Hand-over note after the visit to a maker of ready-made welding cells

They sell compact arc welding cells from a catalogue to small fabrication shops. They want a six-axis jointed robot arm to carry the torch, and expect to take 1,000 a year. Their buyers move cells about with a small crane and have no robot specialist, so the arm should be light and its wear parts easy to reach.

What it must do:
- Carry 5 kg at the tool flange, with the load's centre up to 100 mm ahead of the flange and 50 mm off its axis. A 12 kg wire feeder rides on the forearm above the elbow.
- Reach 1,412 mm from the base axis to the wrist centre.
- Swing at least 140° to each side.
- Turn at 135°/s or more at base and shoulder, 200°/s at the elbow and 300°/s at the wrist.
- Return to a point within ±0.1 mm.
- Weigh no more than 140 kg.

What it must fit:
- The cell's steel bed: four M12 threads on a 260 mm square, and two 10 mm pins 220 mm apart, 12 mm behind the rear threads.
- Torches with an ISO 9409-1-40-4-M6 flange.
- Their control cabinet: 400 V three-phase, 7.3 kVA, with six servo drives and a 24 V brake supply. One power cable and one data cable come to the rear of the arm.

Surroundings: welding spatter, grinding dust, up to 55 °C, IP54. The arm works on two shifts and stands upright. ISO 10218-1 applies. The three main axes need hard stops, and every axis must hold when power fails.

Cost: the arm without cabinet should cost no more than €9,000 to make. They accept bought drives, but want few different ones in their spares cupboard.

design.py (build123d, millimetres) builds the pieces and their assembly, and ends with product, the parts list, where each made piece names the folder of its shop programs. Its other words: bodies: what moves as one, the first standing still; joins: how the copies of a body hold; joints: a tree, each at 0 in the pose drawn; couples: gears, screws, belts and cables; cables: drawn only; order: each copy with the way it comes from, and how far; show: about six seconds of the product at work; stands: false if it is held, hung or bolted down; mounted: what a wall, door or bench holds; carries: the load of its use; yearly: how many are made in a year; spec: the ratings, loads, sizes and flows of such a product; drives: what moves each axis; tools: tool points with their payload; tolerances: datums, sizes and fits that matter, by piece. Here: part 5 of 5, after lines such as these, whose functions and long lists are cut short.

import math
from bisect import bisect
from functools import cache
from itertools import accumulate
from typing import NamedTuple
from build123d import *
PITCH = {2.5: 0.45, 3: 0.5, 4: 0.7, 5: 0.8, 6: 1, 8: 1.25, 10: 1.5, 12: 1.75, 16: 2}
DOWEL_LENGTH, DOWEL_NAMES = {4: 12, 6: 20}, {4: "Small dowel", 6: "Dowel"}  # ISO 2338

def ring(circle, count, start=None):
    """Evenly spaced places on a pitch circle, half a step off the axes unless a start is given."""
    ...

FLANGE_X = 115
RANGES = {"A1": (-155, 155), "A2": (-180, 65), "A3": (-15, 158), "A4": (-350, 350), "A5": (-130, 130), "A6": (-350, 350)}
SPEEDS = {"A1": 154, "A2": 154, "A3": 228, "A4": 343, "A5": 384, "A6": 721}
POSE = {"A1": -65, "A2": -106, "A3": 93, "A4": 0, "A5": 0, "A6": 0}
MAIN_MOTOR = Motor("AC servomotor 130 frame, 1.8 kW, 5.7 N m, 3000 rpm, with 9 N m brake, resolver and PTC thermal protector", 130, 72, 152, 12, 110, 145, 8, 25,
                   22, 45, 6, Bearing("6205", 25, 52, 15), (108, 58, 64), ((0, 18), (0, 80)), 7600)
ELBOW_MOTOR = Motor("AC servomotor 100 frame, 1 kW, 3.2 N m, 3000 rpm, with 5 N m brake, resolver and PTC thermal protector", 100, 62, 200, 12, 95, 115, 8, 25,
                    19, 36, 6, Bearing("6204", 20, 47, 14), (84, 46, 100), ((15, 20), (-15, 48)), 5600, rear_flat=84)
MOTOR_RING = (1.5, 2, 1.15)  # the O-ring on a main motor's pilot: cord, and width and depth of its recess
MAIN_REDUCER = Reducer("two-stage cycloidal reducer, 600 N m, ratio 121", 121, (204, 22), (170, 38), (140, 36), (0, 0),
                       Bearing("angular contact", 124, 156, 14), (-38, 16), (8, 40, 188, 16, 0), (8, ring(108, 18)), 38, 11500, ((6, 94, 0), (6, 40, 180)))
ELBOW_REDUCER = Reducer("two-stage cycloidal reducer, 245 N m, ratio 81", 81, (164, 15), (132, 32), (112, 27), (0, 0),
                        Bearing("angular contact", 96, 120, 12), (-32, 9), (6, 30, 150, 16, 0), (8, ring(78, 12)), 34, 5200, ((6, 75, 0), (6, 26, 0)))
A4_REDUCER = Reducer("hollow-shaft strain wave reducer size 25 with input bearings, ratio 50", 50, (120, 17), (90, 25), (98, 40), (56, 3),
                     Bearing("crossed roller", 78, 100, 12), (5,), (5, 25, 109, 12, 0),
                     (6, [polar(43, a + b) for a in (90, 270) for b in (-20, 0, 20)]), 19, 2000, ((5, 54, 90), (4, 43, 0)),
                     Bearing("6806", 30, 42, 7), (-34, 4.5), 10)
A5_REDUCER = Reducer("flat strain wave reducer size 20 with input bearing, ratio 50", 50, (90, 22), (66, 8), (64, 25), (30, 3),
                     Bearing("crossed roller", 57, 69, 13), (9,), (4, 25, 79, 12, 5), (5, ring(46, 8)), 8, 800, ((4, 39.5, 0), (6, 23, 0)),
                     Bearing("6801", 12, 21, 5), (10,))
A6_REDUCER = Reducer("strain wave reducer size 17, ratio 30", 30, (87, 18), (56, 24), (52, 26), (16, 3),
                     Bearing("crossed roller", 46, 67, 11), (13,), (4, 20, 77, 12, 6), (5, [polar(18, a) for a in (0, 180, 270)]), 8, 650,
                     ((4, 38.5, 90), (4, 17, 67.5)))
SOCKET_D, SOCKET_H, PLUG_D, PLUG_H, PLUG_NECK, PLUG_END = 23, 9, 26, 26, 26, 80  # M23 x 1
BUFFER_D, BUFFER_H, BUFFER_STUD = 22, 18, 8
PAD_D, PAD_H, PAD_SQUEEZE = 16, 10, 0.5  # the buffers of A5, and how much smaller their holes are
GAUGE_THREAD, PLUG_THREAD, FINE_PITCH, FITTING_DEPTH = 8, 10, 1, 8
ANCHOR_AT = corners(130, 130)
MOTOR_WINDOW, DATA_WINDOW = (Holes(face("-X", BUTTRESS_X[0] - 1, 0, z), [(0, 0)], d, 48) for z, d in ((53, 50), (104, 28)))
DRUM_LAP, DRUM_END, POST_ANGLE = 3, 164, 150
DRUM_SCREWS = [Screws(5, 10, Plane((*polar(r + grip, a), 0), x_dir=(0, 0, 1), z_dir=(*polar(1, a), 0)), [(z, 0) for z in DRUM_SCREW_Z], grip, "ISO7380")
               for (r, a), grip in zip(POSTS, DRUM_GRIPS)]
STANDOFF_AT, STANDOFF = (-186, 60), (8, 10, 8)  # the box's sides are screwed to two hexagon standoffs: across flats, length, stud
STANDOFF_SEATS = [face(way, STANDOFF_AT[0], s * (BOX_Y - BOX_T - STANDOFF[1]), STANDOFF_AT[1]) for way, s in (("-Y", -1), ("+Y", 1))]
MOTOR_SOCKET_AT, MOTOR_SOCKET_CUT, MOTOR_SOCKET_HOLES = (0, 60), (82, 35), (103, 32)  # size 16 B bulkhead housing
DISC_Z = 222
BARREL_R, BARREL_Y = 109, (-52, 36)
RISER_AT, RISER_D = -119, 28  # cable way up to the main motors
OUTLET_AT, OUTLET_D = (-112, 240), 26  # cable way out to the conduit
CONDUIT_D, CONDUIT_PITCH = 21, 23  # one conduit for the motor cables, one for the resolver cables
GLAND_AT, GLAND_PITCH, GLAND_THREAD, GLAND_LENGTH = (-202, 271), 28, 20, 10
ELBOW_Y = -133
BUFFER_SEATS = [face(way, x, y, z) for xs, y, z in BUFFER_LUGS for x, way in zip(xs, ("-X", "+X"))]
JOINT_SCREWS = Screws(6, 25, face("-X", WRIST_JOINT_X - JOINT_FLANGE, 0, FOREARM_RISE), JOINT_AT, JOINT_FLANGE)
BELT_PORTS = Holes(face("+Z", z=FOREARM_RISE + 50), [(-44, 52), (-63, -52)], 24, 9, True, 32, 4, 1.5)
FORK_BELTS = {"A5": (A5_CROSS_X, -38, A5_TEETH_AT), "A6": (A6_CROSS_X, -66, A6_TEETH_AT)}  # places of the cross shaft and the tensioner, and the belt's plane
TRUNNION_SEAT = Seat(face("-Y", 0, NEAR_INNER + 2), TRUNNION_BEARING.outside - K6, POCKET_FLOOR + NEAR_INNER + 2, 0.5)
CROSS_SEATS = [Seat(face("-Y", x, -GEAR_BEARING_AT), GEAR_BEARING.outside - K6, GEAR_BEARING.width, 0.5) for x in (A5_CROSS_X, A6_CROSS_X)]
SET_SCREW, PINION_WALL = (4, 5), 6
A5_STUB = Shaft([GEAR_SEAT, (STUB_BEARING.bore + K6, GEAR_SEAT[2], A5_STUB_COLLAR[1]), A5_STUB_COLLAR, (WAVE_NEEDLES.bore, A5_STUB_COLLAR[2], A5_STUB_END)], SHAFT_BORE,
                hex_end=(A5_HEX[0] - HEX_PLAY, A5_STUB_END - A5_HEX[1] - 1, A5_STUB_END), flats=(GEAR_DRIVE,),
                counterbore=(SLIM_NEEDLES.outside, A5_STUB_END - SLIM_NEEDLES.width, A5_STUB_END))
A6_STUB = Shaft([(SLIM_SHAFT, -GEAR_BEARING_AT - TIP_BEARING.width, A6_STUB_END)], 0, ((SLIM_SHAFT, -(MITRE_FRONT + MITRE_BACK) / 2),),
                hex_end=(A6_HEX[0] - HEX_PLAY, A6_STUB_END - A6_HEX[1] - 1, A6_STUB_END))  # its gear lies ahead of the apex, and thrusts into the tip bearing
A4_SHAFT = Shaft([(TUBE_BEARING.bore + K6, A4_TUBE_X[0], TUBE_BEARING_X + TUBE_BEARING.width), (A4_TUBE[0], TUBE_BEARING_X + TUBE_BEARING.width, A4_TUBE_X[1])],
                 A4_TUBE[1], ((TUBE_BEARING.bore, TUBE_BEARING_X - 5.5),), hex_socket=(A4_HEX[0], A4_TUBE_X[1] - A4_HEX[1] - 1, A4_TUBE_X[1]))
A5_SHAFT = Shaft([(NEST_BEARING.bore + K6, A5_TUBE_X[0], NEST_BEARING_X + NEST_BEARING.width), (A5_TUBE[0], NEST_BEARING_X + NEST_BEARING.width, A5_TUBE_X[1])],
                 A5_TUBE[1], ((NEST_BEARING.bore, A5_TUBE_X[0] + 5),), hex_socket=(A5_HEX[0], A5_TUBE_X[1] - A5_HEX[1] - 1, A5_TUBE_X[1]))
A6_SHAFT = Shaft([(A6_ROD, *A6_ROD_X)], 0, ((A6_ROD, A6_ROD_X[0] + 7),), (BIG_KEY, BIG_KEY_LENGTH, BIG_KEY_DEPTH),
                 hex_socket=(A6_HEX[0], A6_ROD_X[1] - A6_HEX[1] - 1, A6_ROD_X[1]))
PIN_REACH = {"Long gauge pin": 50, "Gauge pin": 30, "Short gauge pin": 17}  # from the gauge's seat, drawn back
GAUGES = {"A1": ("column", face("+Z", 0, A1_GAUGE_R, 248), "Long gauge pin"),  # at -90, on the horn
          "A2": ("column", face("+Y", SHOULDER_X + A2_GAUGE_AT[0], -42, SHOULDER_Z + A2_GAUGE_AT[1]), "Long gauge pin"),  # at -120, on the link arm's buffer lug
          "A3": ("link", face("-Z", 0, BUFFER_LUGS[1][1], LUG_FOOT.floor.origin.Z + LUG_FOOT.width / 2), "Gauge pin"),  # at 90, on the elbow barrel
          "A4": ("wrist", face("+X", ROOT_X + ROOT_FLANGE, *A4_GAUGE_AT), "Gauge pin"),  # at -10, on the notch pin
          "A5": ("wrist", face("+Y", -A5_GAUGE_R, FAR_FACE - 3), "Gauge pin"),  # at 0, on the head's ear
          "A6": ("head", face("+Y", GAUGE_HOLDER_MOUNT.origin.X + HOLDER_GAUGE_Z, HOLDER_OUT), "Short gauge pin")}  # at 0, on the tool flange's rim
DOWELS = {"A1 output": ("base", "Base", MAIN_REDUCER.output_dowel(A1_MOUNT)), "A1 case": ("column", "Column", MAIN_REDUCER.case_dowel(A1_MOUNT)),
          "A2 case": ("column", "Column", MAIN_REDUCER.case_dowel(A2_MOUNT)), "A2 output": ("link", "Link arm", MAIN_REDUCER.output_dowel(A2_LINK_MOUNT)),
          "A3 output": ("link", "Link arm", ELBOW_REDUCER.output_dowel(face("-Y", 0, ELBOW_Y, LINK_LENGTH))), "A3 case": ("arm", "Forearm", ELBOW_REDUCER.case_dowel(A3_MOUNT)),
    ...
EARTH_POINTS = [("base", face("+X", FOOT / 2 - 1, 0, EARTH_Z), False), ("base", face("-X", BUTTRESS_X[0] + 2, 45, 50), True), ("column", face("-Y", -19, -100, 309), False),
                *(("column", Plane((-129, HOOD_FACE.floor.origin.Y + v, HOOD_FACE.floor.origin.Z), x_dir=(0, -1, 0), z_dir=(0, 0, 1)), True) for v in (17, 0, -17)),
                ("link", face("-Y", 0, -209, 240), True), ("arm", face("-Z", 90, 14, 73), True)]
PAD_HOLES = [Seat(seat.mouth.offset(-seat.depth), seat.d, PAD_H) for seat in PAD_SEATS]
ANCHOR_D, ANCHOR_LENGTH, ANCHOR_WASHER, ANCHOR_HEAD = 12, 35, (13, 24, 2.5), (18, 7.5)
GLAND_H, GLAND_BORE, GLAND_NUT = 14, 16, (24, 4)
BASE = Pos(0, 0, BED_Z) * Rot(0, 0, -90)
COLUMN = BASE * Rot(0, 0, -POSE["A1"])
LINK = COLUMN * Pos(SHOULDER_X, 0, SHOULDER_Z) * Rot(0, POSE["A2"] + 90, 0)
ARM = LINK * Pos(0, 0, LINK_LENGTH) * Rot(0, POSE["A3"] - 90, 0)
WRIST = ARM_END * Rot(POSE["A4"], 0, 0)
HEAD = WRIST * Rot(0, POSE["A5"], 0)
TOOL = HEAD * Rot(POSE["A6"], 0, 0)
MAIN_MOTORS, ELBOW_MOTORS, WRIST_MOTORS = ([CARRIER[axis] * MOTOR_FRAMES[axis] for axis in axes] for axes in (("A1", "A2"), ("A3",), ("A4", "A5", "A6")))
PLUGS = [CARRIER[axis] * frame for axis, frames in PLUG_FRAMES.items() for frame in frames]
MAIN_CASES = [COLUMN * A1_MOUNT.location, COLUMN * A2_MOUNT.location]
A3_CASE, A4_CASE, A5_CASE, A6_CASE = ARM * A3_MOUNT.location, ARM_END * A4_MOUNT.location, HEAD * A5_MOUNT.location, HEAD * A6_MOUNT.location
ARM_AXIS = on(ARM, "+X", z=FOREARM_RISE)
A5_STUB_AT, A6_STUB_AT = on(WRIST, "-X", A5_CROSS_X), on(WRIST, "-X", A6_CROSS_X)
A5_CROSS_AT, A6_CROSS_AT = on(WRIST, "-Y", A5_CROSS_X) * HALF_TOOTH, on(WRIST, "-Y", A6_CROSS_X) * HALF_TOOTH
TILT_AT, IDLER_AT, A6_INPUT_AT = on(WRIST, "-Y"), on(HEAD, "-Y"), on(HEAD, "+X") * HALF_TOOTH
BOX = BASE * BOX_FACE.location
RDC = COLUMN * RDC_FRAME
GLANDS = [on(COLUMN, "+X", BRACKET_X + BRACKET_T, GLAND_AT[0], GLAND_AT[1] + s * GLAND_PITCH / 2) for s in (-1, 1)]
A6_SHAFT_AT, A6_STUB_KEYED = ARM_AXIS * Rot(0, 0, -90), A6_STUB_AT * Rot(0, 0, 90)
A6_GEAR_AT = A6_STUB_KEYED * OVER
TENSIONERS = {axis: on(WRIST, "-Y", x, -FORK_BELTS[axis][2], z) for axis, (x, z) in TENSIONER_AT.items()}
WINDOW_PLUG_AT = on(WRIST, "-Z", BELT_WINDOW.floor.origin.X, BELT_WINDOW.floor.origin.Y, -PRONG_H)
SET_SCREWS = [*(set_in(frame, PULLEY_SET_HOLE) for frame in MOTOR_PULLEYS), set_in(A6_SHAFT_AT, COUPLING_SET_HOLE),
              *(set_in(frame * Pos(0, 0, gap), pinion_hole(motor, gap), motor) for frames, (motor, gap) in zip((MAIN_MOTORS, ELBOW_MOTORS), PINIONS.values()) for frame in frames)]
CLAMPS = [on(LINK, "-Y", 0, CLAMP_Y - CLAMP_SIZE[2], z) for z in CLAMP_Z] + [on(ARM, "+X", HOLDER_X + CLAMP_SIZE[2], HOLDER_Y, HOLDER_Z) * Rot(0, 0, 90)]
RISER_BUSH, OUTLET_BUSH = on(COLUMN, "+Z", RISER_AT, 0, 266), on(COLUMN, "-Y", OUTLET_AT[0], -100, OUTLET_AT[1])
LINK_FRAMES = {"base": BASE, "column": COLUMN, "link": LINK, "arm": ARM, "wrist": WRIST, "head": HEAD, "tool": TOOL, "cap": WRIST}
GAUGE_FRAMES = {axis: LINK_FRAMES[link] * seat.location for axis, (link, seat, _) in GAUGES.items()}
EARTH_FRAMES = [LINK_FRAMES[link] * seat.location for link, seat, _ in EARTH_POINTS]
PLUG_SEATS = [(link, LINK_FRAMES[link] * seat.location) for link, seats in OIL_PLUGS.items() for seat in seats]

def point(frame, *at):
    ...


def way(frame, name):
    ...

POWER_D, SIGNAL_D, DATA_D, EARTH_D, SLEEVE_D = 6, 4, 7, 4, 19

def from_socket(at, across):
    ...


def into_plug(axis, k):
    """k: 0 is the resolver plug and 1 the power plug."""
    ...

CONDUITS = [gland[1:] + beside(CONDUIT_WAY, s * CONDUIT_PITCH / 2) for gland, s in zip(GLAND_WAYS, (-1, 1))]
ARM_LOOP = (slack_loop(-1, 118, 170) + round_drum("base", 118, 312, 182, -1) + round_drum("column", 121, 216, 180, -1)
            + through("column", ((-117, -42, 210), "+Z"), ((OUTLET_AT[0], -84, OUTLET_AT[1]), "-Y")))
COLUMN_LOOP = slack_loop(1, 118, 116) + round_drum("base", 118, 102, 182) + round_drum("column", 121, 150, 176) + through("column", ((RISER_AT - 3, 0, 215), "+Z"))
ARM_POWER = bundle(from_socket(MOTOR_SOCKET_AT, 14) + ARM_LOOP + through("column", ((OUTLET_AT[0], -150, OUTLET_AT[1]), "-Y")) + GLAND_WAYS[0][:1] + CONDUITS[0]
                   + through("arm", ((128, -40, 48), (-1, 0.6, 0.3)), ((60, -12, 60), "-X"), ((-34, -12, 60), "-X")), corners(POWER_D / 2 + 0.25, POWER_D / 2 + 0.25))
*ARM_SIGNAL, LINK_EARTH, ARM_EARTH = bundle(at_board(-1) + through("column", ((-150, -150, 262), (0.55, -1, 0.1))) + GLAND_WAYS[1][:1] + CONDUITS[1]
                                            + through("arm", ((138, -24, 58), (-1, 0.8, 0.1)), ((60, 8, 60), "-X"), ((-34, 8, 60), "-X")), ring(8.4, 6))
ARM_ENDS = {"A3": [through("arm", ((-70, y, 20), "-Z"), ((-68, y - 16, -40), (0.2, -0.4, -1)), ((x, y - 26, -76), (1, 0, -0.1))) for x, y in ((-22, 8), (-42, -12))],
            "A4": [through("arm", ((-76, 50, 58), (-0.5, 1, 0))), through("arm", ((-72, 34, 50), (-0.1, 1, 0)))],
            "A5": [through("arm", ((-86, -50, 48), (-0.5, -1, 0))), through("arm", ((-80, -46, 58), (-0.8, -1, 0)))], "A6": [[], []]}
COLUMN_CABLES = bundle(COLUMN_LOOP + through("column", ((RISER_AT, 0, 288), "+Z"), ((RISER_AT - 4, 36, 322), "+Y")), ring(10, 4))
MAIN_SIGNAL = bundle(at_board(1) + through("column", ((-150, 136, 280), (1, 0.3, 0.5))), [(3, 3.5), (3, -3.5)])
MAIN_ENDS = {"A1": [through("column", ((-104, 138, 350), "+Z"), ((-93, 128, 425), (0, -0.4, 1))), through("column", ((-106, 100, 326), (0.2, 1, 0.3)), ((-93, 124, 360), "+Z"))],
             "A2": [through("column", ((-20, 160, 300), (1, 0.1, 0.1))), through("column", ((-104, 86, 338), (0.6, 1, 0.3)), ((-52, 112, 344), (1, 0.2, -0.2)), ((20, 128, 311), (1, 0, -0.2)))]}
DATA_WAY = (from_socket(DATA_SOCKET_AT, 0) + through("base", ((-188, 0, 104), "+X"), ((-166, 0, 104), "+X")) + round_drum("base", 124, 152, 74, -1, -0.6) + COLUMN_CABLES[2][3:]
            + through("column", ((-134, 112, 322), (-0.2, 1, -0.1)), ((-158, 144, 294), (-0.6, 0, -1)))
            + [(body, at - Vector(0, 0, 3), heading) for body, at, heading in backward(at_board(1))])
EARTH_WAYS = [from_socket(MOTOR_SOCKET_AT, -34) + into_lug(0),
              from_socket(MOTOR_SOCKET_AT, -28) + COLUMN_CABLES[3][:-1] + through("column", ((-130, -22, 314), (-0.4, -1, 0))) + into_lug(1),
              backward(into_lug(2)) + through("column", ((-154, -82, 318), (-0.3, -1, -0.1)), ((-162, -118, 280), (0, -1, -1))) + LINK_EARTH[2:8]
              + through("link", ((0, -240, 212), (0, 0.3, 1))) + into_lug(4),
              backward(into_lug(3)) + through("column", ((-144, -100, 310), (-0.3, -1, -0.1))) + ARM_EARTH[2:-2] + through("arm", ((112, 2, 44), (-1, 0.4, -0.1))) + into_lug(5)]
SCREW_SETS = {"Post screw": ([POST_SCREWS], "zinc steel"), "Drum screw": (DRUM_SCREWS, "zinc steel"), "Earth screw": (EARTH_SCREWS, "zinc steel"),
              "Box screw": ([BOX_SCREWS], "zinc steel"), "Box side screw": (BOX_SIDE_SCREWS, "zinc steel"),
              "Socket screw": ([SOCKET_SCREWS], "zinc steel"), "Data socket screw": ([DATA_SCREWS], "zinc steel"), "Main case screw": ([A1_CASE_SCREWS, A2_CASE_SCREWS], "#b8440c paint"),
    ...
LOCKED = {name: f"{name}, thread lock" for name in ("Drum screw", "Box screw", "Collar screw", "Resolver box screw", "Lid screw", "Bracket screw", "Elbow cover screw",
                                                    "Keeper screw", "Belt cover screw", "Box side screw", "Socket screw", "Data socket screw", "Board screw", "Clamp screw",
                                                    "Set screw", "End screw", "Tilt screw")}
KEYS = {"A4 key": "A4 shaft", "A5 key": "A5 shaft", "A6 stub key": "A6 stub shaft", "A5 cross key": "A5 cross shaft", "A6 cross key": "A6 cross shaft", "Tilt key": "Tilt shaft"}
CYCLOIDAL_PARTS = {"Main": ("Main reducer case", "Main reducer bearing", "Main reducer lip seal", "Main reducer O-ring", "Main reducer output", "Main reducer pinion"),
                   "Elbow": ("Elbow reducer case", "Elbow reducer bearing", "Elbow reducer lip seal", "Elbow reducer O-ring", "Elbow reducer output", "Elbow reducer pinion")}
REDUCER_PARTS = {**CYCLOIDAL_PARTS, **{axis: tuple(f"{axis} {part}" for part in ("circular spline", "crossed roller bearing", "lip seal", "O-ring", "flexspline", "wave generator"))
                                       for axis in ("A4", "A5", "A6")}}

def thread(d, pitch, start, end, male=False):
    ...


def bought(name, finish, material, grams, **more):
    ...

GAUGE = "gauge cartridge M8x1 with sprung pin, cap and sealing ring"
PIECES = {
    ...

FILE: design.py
    **{f"{size} motor O-ring": bought(f"O-ring {motor.pilot} x {MOTOR_RING[0]} NBR", "black rubber", "rubber NBR", 0.7) for size, motor in (("Main", MAIN_MOTOR), ("Elbow", ELBOW_MOTOR))},
    **{name: bought(f"split strain relief bush for a {hole} mm hole, with a bore for each cable", "black rubber", "rubber EPDM", hole ** 2 / 90)
       for name, hole in (("Harness bush", MOTOR_WINDOW.d), ("Data bush", DATA_WINDOW.d), ("Cable bush", RISER_D), ("Outlet bush", OUTLET_D))},
    "Box standoff": bought(f"hexagon standoff M5 x {STANDOFF[1]}, male and female", "zinc steel", "steel", 4,
                           threads=[thread(5, PITCH[5], (0, 0, 0), (0, 0, -STANDOFF[2]), True), thread(5, PITCH[5], (0, 0, STANDOFF[1]), (0, 0, 2))]),
    "Socket nut": {"bought": "ISO4032 M4", "finish": "zinc steel"},
    "Data socket nut": {"bought": "ISO4032 M2.5", "finish": "zinc steel"},
    "Wrist motor washer": {"bought": "ISO7089 M5", "finish": "zinc steel"},
    "Shaft seal": bought("radial shaft seal DIN 3760 30x47x7 FKM", "black rubber", "rubber FKM", 14),
    LOCKED["Set screw"]: {"bought": "ISO4026 M{}x{}".format(*SET_SCREW)},
    "Anchor bolt": {"bought": f"ISO4017 M{ANCHOR_D}x{ANCHOR_LENGTH}", "finish": "zinc steel"},
    "Anchor washer": {"bought": "ISO7089 M12", "finish": "zinc steel"},
    "Earth lock washer": bought("serrated lock washer DIN 6798 A 5.3", "zinc steel", "spring steel", 0.3),
    "Bracket lock washer": bought("serrated lock washer DIN 6798 A 6.4", "zinc steel", "spring steel", 0.4),
    "Earth lug": bought("angled ring cable lug M5 for 4 mm2", "nickel", "copper", 2),
    "Buffer": bought("polyurethane stop buffer 22 x 18 with M6 stud", "white plastic", "TPU", 12, threads=[thread(6, 1, (0, 0, 0), (0, 0, -BUFFER_STUD), True)]),
    "Oil plug": bought("screw plug DIN 908 M10x1 with sealing ring", "#b8440c paint", "steel", 7, threads=[thread(PLUG_THREAD, FINE_PITCH, (0, 0, 0), (0, 0, -FITTING_DEPTH), True)]),
    "Zeroing gauge": bought(GAUGE, "#b8440c paint", "steel", 12, threads=[thread(GAUGE_THREAD, FINE_PITCH, (0, 0, 0), (0, 0, -FITTING_DEPTH), True)]),
    **{name: bought(GAUGE, "steel", "steel", reach / 14) for name, reach in PIN_REACH.items()},
    "Breather": bought("breather plug M8x1 with membrane and sealing ring", "#b8440c paint", "steel", 9, threads=[thread(GAUGE_THREAD, FINE_PITCH, (0, 0, 0), (0, 0, -FITTING_DEPTH), True)]),
    "Belt port plug": bought("screw plug M24x1.5 with sealing ring", "#b8440c paint", "aluminium", 14,
                             threads=[thread(BELT_PORTS.d, BELT_PORTS.lead, (0, 0, 0), (0, 0, 2 - BELT_PORTS.depth), True)]),
    "Window plug": bought("oblong rubber plug 20 x 10", "black rubber", "rubber NBR", 2),
    "A5 buffer": bought(f"polyurethane stop pad {PAD_D} x {PAD_H}", "black rubber", "TPU", 2.4),

    "Plug elbow": bought("keyed M23 angle plug, 630 V 20 A", "black plastic", "zinc", 55, threads=[thread(SOCKET_D, 1, (0, 0, 0), (0, 0, SOCKET_H + 1))]),
    "Plug barrel": bought("keyed M23 angle plug, 630 V 20 A", "nickel", "brass", 65),
    "Motor supply socket": bought("heavy-duty bulkhead connector size 16 B with potted back shell, IP65, 40 poles and earth, 690 V 16 A", "grey paint", "aluminium", 260),
    "Data socket": bought("M23 flange socket with potted back shell, IP65, 12 poles, 24 V", "nickel", "brass", 50),
    "Conduit gland": bought("conduit gland M20x1.5 for a 21 mm conduit", "nickel", "brass", 32, threads=[thread(GLAND_THREAD, 1.5, (0, 0, 0), (0, 0, -GLAND_LENGTH), True)]),
    "Gland nut": bought("gland lock nut M20x1.5", "nickel", "brass", 6, threads=[thread(GLAND_THREAD, 1.5, (0, 0, 0), (0, 0, GLAND_NUT[1]))]),
    "Grommet": bought("split membrane grommet for several cables, for a 20 mm hole", "black rubber", "rubber EPDM", 3),
}


def one(*names):
    return [copy for name in names for copy in some(name, 1)]


def some(name, first, last=None):
    return [f"{LOCKED.get(name, name)}-{k}" for k in range(first, (last or first) + 1)]


def screws(name, *sets):
    """The copies of a screw: all of them, or those of the given sets."""
    ends = [0, *accumulate(len(s.at) for s in SCREW_SETS[name][0])]
    return [copy for k in sets or range(len(ends) - 1) for copy in some(name, ends[k] + 1, ends[k + 1])]


def numbered(names):
    """The copies of a row of pieces, each kind counted on its own."""
    return [f"{name}-{names[:k].count(name)}" for k, name in enumerate(names, 1)]


GAUGE_PINS = dict(zip(GAUGES, numbered([pin for *_, pin in GAUGES.values()])))
DOWEL_COPIES = dict(zip(DOWELS, numbered([DOWEL_NAMES[dowel.d] for *_, dowel in DOWELS.values()])))


def fittings(link):
    """A link's plugs, gauges and earth screws in their order: the copies that go in together, their seat and their way."""
    row = [([f"Oil plug-{k}"], frame, 16) for k, (owner, frame) in enumerate(PLUG_SEATS, 1) if owner == link]
    row += [([f"Zeroing gauge-{k}", GAUGE_PINS[axis]], GAUGE_FRAMES[axis], PIN_REACH[pin] + 5) for k, (axis, (owner, _, pin)) in enumerate(GAUGES.items(), 1) if owner == link]
    for k, ((owner, _, lug), frame, lugs) in enumerate(zip(EARTH_POINTS, EARTH_FRAMES, accumulate(int(lug) for *_, lug in EARTH_POINTS)), 1):
        row += [([copy], frame, 15) for copy in (f"Earth lock washer-{k}", *[f"Earth lug-{lugs}"] * lug, f"Earth screw-{k}") if owner == link]
    return row


def fitted(link):
    """Those, and its dowels."""
    return [copy for copies, *_ in fittings(link) for copy in copies] + [DOWEL_COPIES[joint] for joint, (owner, *_) in DOWELS.items() if owner == link]


def rings(name, k=1):
    return [f"{name} bearing inner ring-{k}", f"{name} bearing outer ring-{k}"]


def motor_case(size, k=1):
    return [f"{size} motor {part}-{k}" for part in ("housing", "stator", "brake", "resolver stator")] + some(f"{size} motor bearing", 2 * k - 1, 2 * k)


def motor_rotor(size, k=1):
    return [f"{size} motor rotor-{k}", f"{size} motor resolver rotor-{k}"]


def reducer_case(size, k=1):
    case, bearing, seal, *_ = REDUCER_PARTS[size]
    return [f"{case}-{k}", f"{seal}-{k}", *(some(bearing, 2 * k - 1, 2 * k) if size in CYCLOIDAL_PARTS else some(bearing, k))]


BODIES = {
    "base": one("Base", "Main reducer output"),
    "column": [*one("Column", "Drum collar", "Stop block", "Resolver box", "Resolver board", "Resolver box gasket", "Resolver box lid", "Conduit bracket", "Outlet bush", "Cable bush"),
               *some("Main motor O-ring", 1, 2), *some("Bracket lock washer", 1, 2), *some("Conduit gland", 1, 2), *some("Gland nut", 1, 2),
               *reducer_case("Main", 1), *reducer_case("Main", 2), *some("Main reducer O-ring", 1, 2), *motor_case("Main", 1), *motor_case("Main", 2),
               *some("Plug elbow", 1, 4), *some("Plug barrel", 1, 4), *some("Buffer", 1, 2), *some("Grommet", 1, 2), *fitted("column"),
               *(copy for name in ("Main case screw", "Main motor screw", "Collar screw", "Stop screw", "Resolver box screw", "Board screw", "Lid screw", "Bracket screw") for copy in screws(name))],
    "link": [*one("Link arm", "Elbow cover", "Elbow reducer output"), "Main reducer output-2", "Drain O-ring-2", *fitted("link"), *some("Buffer", 3, 6), *some("Clamp half", 1, 4), *screws("Clamp screw", 0),
             *screws("A2 output screw"), *screws("A3 output screw"), *screws("Elbow cover screw")],
    "arm": [*one("Forearm", "Elbow reducer O-ring", "Tube bearing outer ring", "Tube circlip", "Wrist housing", "Shaft seal", "A4 O-ring", "A4 input bearing", "Notch pin"),
            *some("Belt port plug", 1, 2), *reducer_case("Elbow"), *reducer_case("A4"),
            *motor_case("Elbow"), *(copy for k in (1, 2, 3) for copy in motor_case("Wrist", k)), *some("Plug elbow", 5, 12), *some("Plug barrel", 5, 12), *some("Forearm belt", 1, 2),
            *some("Clamp half", 5, 6), *screws("Clamp screw", 1), "Elbow motor O-ring-1", *some("Wrist motor washer", 1, 12), *fitted("arm"),
            *(copy for name in ("A3 case screw", "Elbow motor screw", "Wrist motor screw", "Wrist screw", "A4 case screw") for copy in screws(name))],
    "wrist": [*one("Wrist body", "A4 flexspline", "A5 flexspline", "Stub bearing outer ring", "Tip bearing outer ring", "Trunnion bearing outer ring", "Bearing keeper", "Belt cover",
                   "A5 cap", "A5 fork belt", "A6 fork belt", "A5 input bearing", "A5 tensioner post", "A6 tensioner post", "Breather", "Window plug"), "A4 input bearing-2",
              *some("Gear bearing outer ring", 1, 2), *some("Tensioner hub", 1, 2), *some("A5 buffer", 1, 2), *fitted("wrist"), *fitted("cap"),
              *(copy for name in ("A4 output screw", "A5 output screw", "Keeper screw", "Belt cover screw", "A5 tensioner screw", "A6 tensioner screw") for copy in screws(name))],
    "head": [*one("Head", "Trunnion", "Trunnion bearing inner ring", "Head circlip", "A5 O-ring", "A6 O-ring", "Gauge holder"), *some("Gear bearing outer ring", 3, 4),
             *reducer_case("A5"), *reducer_case("A6"), *fitted("head"), *screws("A5 case screw"), *screws("A6 case screw"), *screws("Gauge holder screw")],
    "tool": [*one("Tool flange", "A6 flexspline"), *screws("Flange screw"), *fitted("tool")],
    "A1 rotor": [*motor_rotor("Main", 1), "Main reducer pinion-1", *some("Set screw", 4)],
    "A2 rotor": [*motor_rotor("Main", 2), "Main reducer pinion-2", *some("Set screw", 5)],
    "A3 rotor": [*motor_rotor("Elbow"), "Elbow reducer pinion-1", *some("Set screw", 6)],
    "A4 rotor": [*motor_rotor("Wrist", 1), "Motor pulley-1", *some("Set screw", 1)],
    "A5 rotor": [*motor_rotor("Wrist", 2), "Motor pulley-2", *some("Set screw", 2)],
    "A4 shaft": one("A4 shaft", "A4 key", "A4 pulley", "Tube bearing inner ring", "Nest bearing outer ring", "A4 wave generator", "Wave needle bearing"),
    "A5 shaft": one("A5 shaft", "A5 key", "A5 pulley", "Nest bearing inner ring", "A5 stub shaft", "Stub bearing inner ring", "Stub shim", "Needle bearing", "Mitre gear"),
    "A6 shaft": [*motor_rotor("Wrist", 3), *some("Set screw", 3),
                 *one("Coupling", "Coupling key", "A6 shaft", "A6 stub shaft", "A6 stub key", "Small bore mitre gear", "Tip shim", "Tip bearing inner ring")],
    **{f"{axis} cross": [*one(f"{axis} cross shaft", f"{axis} cross key"), f"Mitre gear-{k + 1}",
                         *(copy for name in ("Gear shim", "Gear bearing inner ring", "Fork pulley", "Pulley flange", "End screw") for copy in some(name, k))]
       for k, axis in enumerate(FORK_BELTS, 1)},
    **{f"{axis} tensioner": some("Tensioner wheel", k) for k, axis in enumerate(FORK_BELTS, 1)},
    "A5 input": one("Tilt shaft", "Tilt key", "Tilt pulley", "A5 wave generator", "Tilt screw"),
    "A6 idler": ["Idler shaft-1", "Needle bearing-2", "Mitre gear-4", "Gear shim-3", "Gear bearing inner ring-3"],
    "A6 input": [*one("A6 input shaft", "A6 wave generator", "Wave washer"), "Mitre gear-5", "Gear shim-4", "Gear bearing inner ring-4", *some("End screw", 3)],
}
BODY_OF = {copy: body for body, copies in BODIES.items() for copy in copies}

PRESSED = {  # each shaft or housing, and what is pressed on or into it
    "Forearm-1": one("Tube bearing outer ring"), "A4 pulley-1": one("Nest bearing outer ring"), "Wrist housing-1": one("Shaft seal", "Notch pin"),
    "Wrist body-1": [*one("Stub bearing outer ring", "Tip bearing outer ring", "Trunnion bearing outer ring", "Window plug"), *some("Gear bearing outer ring", 1, 2), *some("A5 buffer", 1, 2)],
    "Head-1": ["Trunnion-1", "Gear bearing outer ring-4"], "Trunnion-1": ["Trunnion bearing inner ring-1", "Gear bearing outer ring-3"],
    "A4 shaft-1": one("A4 pulley", "Tube bearing inner ring"), "A5 shaft-1": one("A5 pulley", "Nest bearing inner ring"), "A6 shaft-1": one("Coupling"),
    "A4 wave generator-1": one("Wave needle bearing"), "Base-1": one("Harness bush", "Data bush"), "Column-1": one("Cable bush", "Outlet bush"),
    "A5 stub shaft-1": one("Mitre gear", "Stub bearing inner ring", "Needle bearing"), "A6 stub shaft-1": one("Small bore mitre gear", "Tip bearing inner ring"),
    "A5 cross shaft-1": ["Mitre gear-2", "Gear bearing inner ring-1"], "A6 cross shaft-1": ["Mitre gear-3", "Gear bearing inner ring-2"],
    "Idler shaft-1": ["Mitre gear-4", "Gear bearing inner ring-3", "Needle bearing-2"], "Tilt shaft-1": one("Tilt pulley"),
    "A6 input shaft-1": ["Mitre gear-5", "Gear bearing inner ring-4"], "A5 tensioner post-1": ["Tensioner hub-1"], "A6 tensioner post-1": ["Tensioner hub-2"],
}


def hinge(name, parent, child, frame, axis="+Z"):
    joint = {"name": name, "type": "hinge", "on": parent, "moves": child, "at": point(frame, 0, 0, 0), "axis": way(frame, axis)}
    return {**joint, "range": [end - POSE[name] for end in RANGES[name]]} if name in RANGES else joint


# A1, A2, A3 and A5 end on buffers beyond their ranges, and A4 and A6 have no stop.
JOINTS = [
    hinge("A1", "base", "column", COLUMN * Pos(0, 0, DISC_Z), "-Z"), hinge("A2", "column", "link", LINK * Pos(0, BARREL_Y[0]), "+Y"),
    hinge("A3", "link", "arm", ARM * Pos(0, ELBOW_Y), "+Y"), hinge("A4", "arm", "wrist", A4_CASE), hinge("A5", "wrist", "head", HEAD, "+Y"), hinge("A6", "head", "tool", A6_CASE),
    *(hinge(name, parent, name, frame) for name, parent, frame in (
        ("A1 rotor", "column", MAIN_MOTORS[0]), ("A2 rotor", "column", MAIN_MOTORS[1]), ("A3 rotor", "arm", ELBOW_MOTORS[0]), ("A4 rotor", "arm", WRIST_MOTORS[0]),
        ("A5 rotor", "arm", WRIST_MOTORS[1]), ("A4 shaft", "arm", ARM_AXIS), ("A5 shaft", "wrist", A5_STUB_AT), ("A6 shaft", "wrist", A6_GEAR_AT), ("A5 cross", "wrist", A5_CROSS_AT),
        ("A6 cross", "wrist", A6_CROSS_AT), ("A5 input", "wrist", TILT_AT), ("A6 idler", "head", IDLER_AT), ("A6 input", "head", A6_INPUT_AT),
        *((f"{axis} tensioner", "wrist", frame) for axis, frame in TENSIONERS.items()))),
]


def reduced(follower, axis, size, ratio, k=1):
    """At A5 the flexspline stands still and the circular spline turns."""
    case, *_, output, driver = REDUCER_PARTS[size]
    return {"follows": follower, "drive": axis, "ratio": ratio, "between": [f"{driver}-{k}", f"{case if axis == 'A5' else output}-{k}"], "unit": True}


def belted(follower, driver, wheels, belt):
    return {"follows": follower, "drive": driver, "between": wheels, "belt": belt}


def geared(follower, driver, wheels):
    return {"follows": follower, "drive": driver, "ratio": -1, "between": wheels}


# Each wrist train is listed as if the axes before it stood still; in truth A4 also turns A5 and A6, and A5 turns A6, and the controller makes up for it
COUPLES = [
    reduced("A1 rotor", "A1", "Main", -MAIN_REDUCER.ratio), reduced("A2 rotor", "A2", "Main", -MAIN_REDUCER.ratio, 2), reduced("A3 rotor", "A3", "Elbow", ELBOW_REDUCER.ratio),
    reduced("A4 shaft", "A4", "A4", -A4_REDUCER.ratio), belted("A4 rotor", "A4 shaft", ["Motor pulley-1", "A4 pulley-1"], "Forearm belt-1"),
    reduced("A5 input", "A5", "A5", -A5_REDUCER.ratio - 1), belted("A5 cross", "A5 input", ["Fork pulley-1", "Tilt pulley-1"], "A5 fork belt-1"),
    geared("A5 shaft", "A5 cross", ["Mitre gear-1", "Mitre gear-2"]), belted("A5 rotor", "A5 shaft", ["Motor pulley-2", "A5 pulley-1"], "Forearm belt-2"),
    reduced("A6 input", "A6", "A6", -A6_REDUCER.ratio), geared("A6 idler", "A6 input", ["Mitre gear-4", "Mitre gear-5"]),
    belted("A6 cross", "A6 idler", ["Fork pulley-2", "Idler shaft-1"], "A6 fork belt-1"), geared("A6 shaft", "A6 cross", ["Small bore mitre gear-1", "Mitre gear-3"]),
    *(belted(f"{axis} tensioner", f"{axis} cross", [f"Tensioner wheel-{k}", f"Fork pulley-{k}"], f"{axis} fork belt-1") for k, axis in enumerate(FORK_BELTS, 1)),
]

# A1 to A3 give 0.8 of motor torque times ratio; A4 to A6 are held to what their reducers bear. A6 turns with A5 as well as with A4
DRIVES = [{"joint": axis, "by": [f"{size} motor stator-{k}", f"{size} motor rotor-{k}"], "rated": rated, "peak": peak, "speed": SPEEDS[axis], "brake": True, **more}
          for axis, size, k, rated, peak, more in (("A1", "Main", 1, 550, 1300, {}), ("A2", "Main", 2, 550, 1300, {}), ("A3", "Elbow", 1, 205, 600, {}), ("A4", "Wrist", 1, 39, 98, {}),
                                                   ("A5", "Wrist", 2, 25, 56, {"with": "A4"}), ("A6", "Wrist", 3, 9, 16, {"with": "A4"}))]


# ---------------------------------------------------------------- order of assembly
def put(copies, frame=None, side="+Z", travel=60):
    copies = [copies] if isinstance(copies, str) else copies
    return {"put": copies, "from": way(frame, side), "travel": travel} if frame else {"put": copies}


def slid(copies, frame, *moves):
    """Its way out is several straight moves."""
    return {"put": copies, "path": [way(frame, move) for move in moves]}


def group(name, *steps):
    return {"group": name, "steps": list(steps)}


def laid(copy, how):
    return {"put": [copy], "in_place": how}


def reducer_steps(size, frame, fixings, k=1):
    """A reducer takes its O-ring, goes into its seat and is screwed down. Those of A4 and A5 hold their own wave generators."""
    *_, seal, output, driver = REDUCER_PARTS[size]
    inputs = {"A4": [f"{driver}-1", *some("A4 input bearing", 1, 2)], "A5": one(driver, "A5 input bearing")}
    unit = [*reducer_case(size, k), f"{output}-{k}", *inputs.get(size, ())]
    name = f"{size} reducer {k}"
    return [group(name, put(unit), laid(f"{seal}-{k}", "opened")), put("@" + name, frame, travel=100), put(fixings, frame, travel=45)]


def motor_steps_of(size, k, frame, fixings, on_shaft, travel):
    """A motor takes its pinion and O-ring, or its pulley, with a set screw, goes into its seat and is screwed down."""
    name, n = f"{size} motor {k}", k + {"Wrist": 0, "Main": 3, "Elbow": 5}[size]
    last = [put(some("Set screw", n), SET_SCREWS[n - 1], travel=12)] + [laid(f"{size} motor O-ring-{k}", "opened")] * (size != "Wrist")
    washers = [put(some("Wrist motor washer", 4 * k - 3, 4 * k), frame, "-Z", 30)] if size == "Wrist" else []
    return [group(name, put(motor_case(size, k) + motor_rotor(size, k)), put(on_shaft, frame, travel=travel), *last),
            put("@" + name, frame, "-Z", travel + 60), *washers, put(fixings, frame, "-Z", 30)]


def plug_steps(first, last):
    return [put([f"Plug elbow-{k}", f"Plug barrel-{k}"], PLUGS[k - 1], travel=12) for k in range(first, last + 1)]


def fitting_steps(link):
    return [put(copies, frame, travel=travel) for copies, frame, travel in fittings(link)]


def dowel_steps(*joints):
    return [put(DOWEL_COPIES[joint], DOWELS[joint][2].place(LINK_FRAMES[DOWELS[joint][0]]), travel=25) for joint in joints]


def gear_shaft(name, shaft, bearing, shim, gear, frame, *more):
    """A wrist shaft takes its bearing, the shim that was picked for it, and its gear."""
    return group(name, put(shaft), *more, put(bearing, frame, "-Z", 35), put(shim, frame, "-Z", 20), put(gear, frame, "-Z", 20))


def belt_steps(axis, k):
    """The belt slides on slack from the side; the flange closes it in, and the tensioner's post is turned and clamped."""
    frame = TENSIONERS[axis]
    return [put(f"Fork pulley-{k}", frame, travel=30),
            group(f"{axis} tensioner", put(f"{axis} tensioner post-1"), put([f"Tensioner hub-{k}", f"Tensioner wheel-{k}"], frame, travel=20)), put(f"@{axis} tensioner", frame, travel=35),
            put(f"{axis} fork belt-1", frame, travel=30), put(f"Pulley flange-{k}", frame, travel=20), put(some("End screw", k), frame, travel=25),
            put(screws(f"{axis} tensioner screw"), frame, travel=40)]


def clamp_steps(k, fixings):
    return [put(f"Clamp half-{2 * k - 1}", CLAMPS[k - 1], travel=40), put(f"Clamp half-{2 * k}", CLAMPS[k - 1], travel=40), put(fixings, CLAMPS[k - 1], travel=65)]


HEAD_GROUP = group(
    "head", put("Head-1"), *dowel_steps("A5 case", "A6 case"),
    gear_shaft("A6 input", "A6 input shaft-1", rings("Gear", 4), "Gear shim-4", "Mitre gear-5", A6_INPUT_AT), put("@A6 input", A6_INPUT_AT, travel=80),
    put("Head circlip-1", A6_INPUT_AT, travel=45), *(put(copy, A6_INPUT_AT, travel=35) for copy in (*one("A6 wave generator", "Wave washer"), *some("End screw", 3))),
    *reducer_steps("A6", A6_CASE, screws("A6 case screw")), put("Gauge holder-1", A6_CASE, travel=20), put(screws("Gauge holder screw"), A6_CASE, travel=45),
    group("tool flange", put("Tool flange-1"), *dowel_steps("A6 output")), put("@tool flange", A6_CASE, travel=20), put(screws("Flange screw"), A6_CASE, travel=25),
    *reducer_steps("A5", A5_CASE, screws("A5 case screw")), *fitting_steps("head"))
WRIST_GROUP = group(
    "wrist", put("Wrist body-1"), *dowel_steps("A4 output"), *(put(f"A5 buffer-{k}", WRIST * hole.floor.location, travel=15) for k, hole in enumerate(PAD_HOLES, 1)),
    group("A6 stub", put("A6 stub shaft-1"), put("A6 stub key-1", A6_STUB_KEYED, "+X", 8), put("Small bore mitre gear-1", A6_GEAR_AT, travel=25), put("Tip shim-1", A6_GEAR_AT, travel=10),
          put(rings("Tip"), A6_GEAR_AT, travel=10)), put("@A6 stub", A6_STUB_AT, travel=110),
    gear_shaft("A5 stub", "A5 stub shaft-1", rings("Stub"), "Stub shim-1", "Mitre gear-1", A5_STUB_AT, put("Needle bearing-1", A5_STUB_AT, travel=20)), put("@A5 stub", A5_STUB_AT, travel=180),
    *(step for k, (name, frame) in enumerate((("A5 cross", A5_CROSS_AT), ("A6 cross", A6_CROSS_AT)), 1)
      for step in (gear_shaft(name, f"{name} shaft-1", rings("Gear", k), f"Gear shim-{k}", f"Mitre gear-{k + 1}", frame, put(f"{name} key-1", frame, "+X", 8)), put("@" + name, frame, travel=70))),
    put("Bearing keeper-1", TILT_AT, travel=40), put(screws("Keeper screw"), TILT_AT, travel=35),
    group("A4 gear", put("Wrist housing-1"), put("Shaft seal-1", A4_CASE), *reducer_steps("A4", A4_CASE, screws("A4 case screw")), put("Notch pin-1", A4_CASE, travel=40),
          put("Wave needle bearing-1", A4_CASE, travel=70)),
    put("@A4 gear", A4_CASE, "-Z", 160), put(screws("A4 output screw"), A4_CASE, travel=80),
    HEAD_GROUP, slid(["@head"], WRIST, (0, -0.6, 0), (120, 0, 0)), put(DOWEL_COPIES["A5 output"], A5_CASE, travel=25), put("A5 cap-1", A5_CASE, travel=30),
    put(screws("A5 output screw"), A5_CASE, travel=35),
    gear_shaft("idler", "Idler shaft-1", rings("Gear", 3), "Gear shim-3", "Mitre gear-4", IDLER_AT, put("Needle bearing-2", IDLER_AT, travel=20)),
    group("trunnion", put("Trunnion-1"), put("@idler", IDLER_AT, "-Z", 50), put(rings("Trunnion"), IDLER_AT, travel=30)), put("@trunnion", IDLER_AT, travel=70),
    *belt_steps("A6", 2),
    group("A5 input", put("Tilt shaft-1"), put("Tilt key-1", TILT_AT, "+X", 8), put("Tilt pulley-1", TILT_AT, travel=20)), put("@A5 input", TILT_AT, travel=120),
    put(screws("Tilt screw"), A5_CASE, travel=50), *belt_steps("A5", 1),
    put("Belt cover-1", TILT_AT, travel=20), put(screws("Belt cover screw"), TILT_AT, travel=25), put("Window plug-1", WINDOW_PLUG_AT, travel=15),
    put("Breather-1", WRIST, travel=20), *fitting_steps("cap"), *fitting_steps("wrist"))
ARM_GROUP = group(
    "forearm", put("Forearm-1"), *dowel_steps("A3 case", "joint"),
    group("A4 tube", put("A4 shaft-1"), put(rings("Tube"), ARM_AXIS, "-Z", 30), put("A4 key-1", ARM_AXIS, "+X", 8)), put("@A4 tube", ARM_AXIS, "-Z", 470),
    put("Tube circlip-1", ARM_AXIS, "-Z", 90), put("A4 pulley-1", ARM_AXIS, "-Z", 90),
    group("A5 tube", put("A5 shaft-1"), put(rings("Nest"), ARM_AXIS, "-Z", 30), put("A5 key-1", ARM_AXIS, "+X", 8), put("A5 pulley-1", ARM_AXIS, "-Z", 30)),
    put("@A5 tube", ARM_AXIS, "-Z", 450), laid("Forearm belt-1", "threaded"), laid("Forearm belt-2", "threaded"),
    *motor_steps_of("Wrist", 1, WRIST_MOTORS[0], screws("Wrist motor screw", 0), "Motor pulley-1", 30),
    *motor_steps_of("Wrist", 2, WRIST_MOTORS[1], screws("Wrist motor screw", 1), "Motor pulley-2", 30),
    group("A6 rod", put("A6 shaft-1"), put("Coupling key-1", A6_SHAFT_AT, "+X", 10), put("Coupling-1", ARM_AXIS, "-Z", 20)),
    *motor_steps_of("Wrist", 3, WRIST_MOTORS[2], screws("Wrist motor screw", 2), "@A6 rod", 400),
    *reducer_steps("Elbow", A3_CASE, screws("A3 case screw")), *motor_steps_of("Elbow", 1, ELBOW_MOTORS[0], screws("Elbow motor screw"), "Elbow reducer pinion-1", 40),
    *plug_steps(5, 12), put(some("Belt port plug", 1, 2), ARM, travel=20), *fitting_steps("arm"))
COLUMN_GROUP = group(
    "column", put("Column-1"), *dowel_steps("A1 case", "A2 case"),
    *reducer_steps("Main", MAIN_CASES[0], screws("Main case screw", 0)), *reducer_steps("Main", MAIN_CASES[1], screws("Main case screw", 1), 2),
    put("Drum collar-1", COLUMN, "-Z", 30), put(screws("Collar screw"), COLUMN, "-Z", 30), *fitting_steps("column"),
    put("Cable bush-1", RISER_BUSH, travel=90), put("Outlet bush-1", OUTLET_BUSH, travel=70))
ORDER = [
    put("Base-1"), put(some("Cover post", 1, 3), BASE, travel=30), put(screws("Post screw"), BASE, "-Z", 30),
    *dowel_steps("A1 output"), put("Drain O-ring-1", BASE, travel=10), *fitting_steps("base"),
    COLUMN_GROUP, put("@column", BASE, travel=80), put(screws("A1 output screw"), BASE, "-Z", 40),
    *motor_steps_of("Main", 1, MAIN_MOTORS[0], screws("Main motor screw", 0), "Main reducer pinion-1", 150),
    *motor_steps_of("Main", 2, MAIN_MOTORS[1], screws("Main motor screw", 1), "Main reducer pinion-2", 50), *plug_steps(1, 4),
    put("Resolver box-1", RDC), put(screws("Resolver box screw"), RDC, travel=50), put("Resolver board-1", RDC, travel=40), put(screws("Board screw"), RDC, travel=40),
    put("Grommet-1", RDC, "-Y", 15), put("Grommet-2", RDC, "+Y", 15), put("Resolver box gasket-1", RDC, travel=20),
    put("Resolver box lid-1", RDC, travel=20), put(screws("Lid screw"), RDC, travel=15),
    group("bracket", put("Conduit bracket-1"), put(some("Conduit gland", 1, 2), GLANDS[0], travel=20), put(some("Gland nut", 1, 2), GLANDS[0], "-Z", 15)),
    put("@bracket", COLUMN, "-Y", 30), put(some("Bracket lock washer", 1, 2), COLUMN, "-Y", 10), put(screws("Bracket screw"), COLUMN, "-Y", 20),
    group("link arm", put("Link arm-1"), *(put(f"Buffer-{k}", LINK * seat.location, travel=15) for k, seat in enumerate(BUFFER_SEATS, 3)),
          *dowel_steps("A2 output", "A3 output"), put("Drain O-ring-2", LINK, "+Y", 10), *fitting_steps("link")),
    put("@link arm", LINK, "-Y"), put(screws("A2 output screw"), LINK, "-Y", 110),
    ARM_GROUP, put("@forearm", LINK, "+Y", 30), put(screws("A3 output screw"), LINK, "-Y", 80), put("Elbow cover-1", LINK, "-Y", 25), put(screws("Elbow cover screw"), LINK, "-Y", 25),
    WRIST_GROUP, put("@wrist", ARM, "+X", 80),
    *(slid(some("Wrist screw", 2 * k + 1, 2 * k + 2), ARM * JOINT_SCREWS.under.location, (0, 0, JOINT_SCREWS.length + 1), (*at, 0)) for k, at in enumerate(ring(80, 4))),
    *clamp_steps(1, some("Clamp screw", 1, 2)), *clamp_steps(2, some("Clamp screw", 3, 4)), *clamp_steps(3, some("Clamp screw", 5, 6)),
    *(put(f"{name} drum shell-1", BASE * Rot(0, 0, s * (DRUM_END - DRUM_LAP) / 2), "+X", 200) for name, s in (("Inner", 1), ("Outer", -1))),
    *(put(some("Earth lock washer", 7 + 2 * k, 8 + 2 * k), BASE * DRUM_SCREWS[k].under.location, travel=10) for k in (1, 2)),
    *(put(screws("Drum screw", k), BASE * DRUM_SCREWS[k].under.location, travel=15) for k in range(3)),
    put("Stop block-1", COLUMN, "+X", 40), put(screws("Stop screw"), COLUMN, "-Z", 65), put("Buffer-1", COLUMN, "-Y", 15), put("Buffer-2", COLUMN, "+Y", 15),
    group("connector box", put("Connector box-1"), put(one("Motor supply socket", "Data socket"), BOX, travel=20), put(screws("Socket screw"), BOX, travel=15),
          put(screws("Data socket screw"), BOX, travel=30), put(some("Socket nut", 1, 4) + some("Data socket nut", 1, 4), BOX, "-Z", 25)),
    put(one("Harness bush", "Data bush"), BASE, "-X", 50), *(put(f"Box standoff-{k}", BASE * seat.location, travel=20) for k, seat in enumerate(STANDOFF_SEATS, 1)),
    put("@connector box", BASE, "-X", 160), put(some("Earth lock washer", 13, 16), BASE, travel=10), put(screws("Box screw"), BASE, travel=15),
    *(put(screws("Box side screw", k), BASE * seat.location, travel=15) for k, seat in enumerate(STANDOFF_SEATS)),
    *(slid([f"Anchor {part}-{k}"], BASE, (0, 0, ANCHOR_LENGTH + 5), (x, y, 0)) for part in ("washer", "bolt") for k, (x, y) in enumerate(ANCHOR_AT, 1)),
]


def cable(d, finish, spots):
    return {"d": d, "finish": finish, "through": [[body, list(at), list(heading)] for body, at, heading in spots]}


CABLES = [*(cable(CONDUIT_D, "black rubber", spots) for spots in CONDUITS), *(cable(SLEEVE_D, "black rubber", spots) for spots in (ARM_LOOP[1:-2], COLUMN_LOOP[1:-1])),
          *(cable(POWER_D, "black rubber", from_socket(MOTOR_SOCKET_AT, -14 - 7 * k) + spots + MAIN_ENDS[axis][1] + into_plug(axis, 1)) for k, (axis, spots) in enumerate(zip(MAIN_ENDS, COLUMN_CABLES))),
          *(cable(SIGNAL_D, "black rubber", spots + MAIN_ENDS[axis][0] + into_plug(axis, 0)) for axis, spots in zip(MAIN_ENDS, MAIN_SIGNAL)),
          *(cable(POWER_D, "black rubber", spots + ARM_ENDS[axis][1] + into_plug(axis, 1)) for axis, spots in zip(ARM_ENDS, ARM_POWER)),
          *(cable(SIGNAL_D, "black rubber", spots + ARM_ENDS[axis][0] + into_plug(axis, 0)) for axis, spots in zip(ARM_ENDS, ARM_SIGNAL)),
          cable(DATA_D, "black rubber", DATA_WAY), *(cable(EARTH_D, "green plastic", spots) for spots in EARTH_WAYS)]


def flats(shaft):
    """The flats of a broached socket or a ground end share the hexagon's play, so the push-on ends go together with little backlash."""
    across, start, end = shaft.hex_socket or shaft.hex_end
    return {"features": [{"at": point(Rot(0, 0, angle), across / 5, across / 2, (start + end) / 2), "place": 0.01 if shaft.hex_socket else 0.005} for angle in range(0, 360, 60)]}


TOLERANCES = {"A4 shaft": flats(A4_SHAFT), "A5 shaft": flats(A5_SHAFT), "A6 shaft": flats(A6_SHAFT), "A5 stub shaft": flats(A5_STUB), "A6 stub shaft": flats(A6_STUB),
              "Wrist body": {"features": [{"at": list(seat.floor.offset(seat.height / 2).origin), "d": seat.d, "position": 0.04} for seat in (*CROSS_SEATS, TRUNNION_SEAT)]}}

product = {
    "name": "Six-axis arc welding robot arm",
    "yearly": 1000,
    "pieces": PIECES,
    "bodies": BODIES,
    # Bearing rings, gears and dowels are pressed; hubs on the motors' shafts have set screws, and those that come off in service end screws; seals and rubber bushes are pushed into tight holes.
    "joins": [*([seat, copy, "press"] for seat, copies in PRESSED.items() for copy in copies),
              *([f"{KEYS[name]}-1", copy, "press"] for copy in BODY_OF if (name := copy.rpartition("-")[0]) in KEYS), ["A6 shaft-1", "Coupling key-1", "press"],
              *([f"{piece}-1", DOWEL_COPIES[joint], "press"] for joint, (_, piece, _) in DOWELS.items()),
              ["Forearm-1", "Tube circlip-1", "snap"], ["Head-1", "Head circlip-1", "snap"]],
    "joints": JOINTS,
    "couples": COUPLES,
    "drives": DRIVES,
    "tools": [{"on": "Tool flange-1", "at": point(TOOL, FLANGE_X, 0, 0), "payload_kg": 5}],
    "carries": [{"on": ["Forearm-1"], "newtons": 118}, {"on": ["Column-1"], "newtons": 196}],  # a wire feeder of 12 kg, and 20 kg on the column
    "tolerances": TOLERANCES,

    # The control cabinet (400 V three-phase, 7.3 kVA) is left out; its two cables end at the sockets of the connector box.
    # Drive rail, 600 V DC link in the cabinet: six servo drives, each to its motor's power plug by the motor supply socket (16 A a pole) and a
    #   cable of its own with three phases and earth (0.75 mm2) and a brake pair (0.25 mm2). Rated and peak current: A1 and A2 4.1 and 10 A,
    #   A3 2.3 and 7 A, A4 to A6 1 and 3.5 A. The A1 and A2 cables rise through the column; A3 to A6 run in the lower conduit.
    # Brake rail, 24 V 4 A in the cabinet: one switched output a brake (A1, A2 0.8 A; A3 0.6 A; A4 to A6 0.4 A), by the same cables.
    # Logic rail, 24 V 0.5 A: by the data socket and the data cable to J1 of the resolver board, with the RS-485 pair to the controller.
    # Resolvers and winding sensors: an eight-core cable from each motor to J2 to J7 of the resolver board; A3 to A6 run in the upper conduit.
    # Earth: 4 mm2 leads from the motor supply socket to the base and to the column, and from the column to the link arm and to the forearm, each lug
    #   under a screw of its own; an earth core in each motor cable; serrated washers bond the drum, the connector box and the conduit bracket.
    # The motor cables are thin-wall ETFE cores, 0.6/1 kV, without a sheath. Conduits and bushes are split, and the contacts go into their plugs after laying.
    # The cabinet holds the fuses and reads each winding's thermistor. There is no fan: the motors shed their heat into the castings.
    # Stop circuit: emergency stop, guard door and enabling switch, two channels each, are wired to the cabinet, where they open both drive
    #   contactors and the brake rail; the brakes close without power.
    "cables": CABLES,
    "order": ORDER,
    "stands": False,
    "mounted": ["Base-1", *some("Anchor bolt", 1, 4)],
    "show": [{"move": {"A1": 20, "A2": 46, "A3": 12, "A5": 45}, "seconds": 1.3},
             {"move": {"A1": 50, "A2": 54, "A3": 2, "A4": 25, "A5": 50, "A6": 40}, "seconds": 1.3, "steady": True},
             {"move": {"A1": 85, "A2": 46, "A3": 12, "A4": -25, "A5": 45, "A6": -40}, "seconds": 1.3, "steady": True},
             {"move": {"A1": -75, "A2": 20, "A3": -25, "A4": 120, "A5": -70, "A6": 200}, "seconds": 1.6},
             {"move": dict.fromkeys(RANGES, 0), "seconds": 1.2}],
    "spec": {"grams": 127000, "volts": 400, "watts": 7300, "ip": 54, "ambient": 55, "mates": [["Tool flange-1", "PCD 40"]]},
}
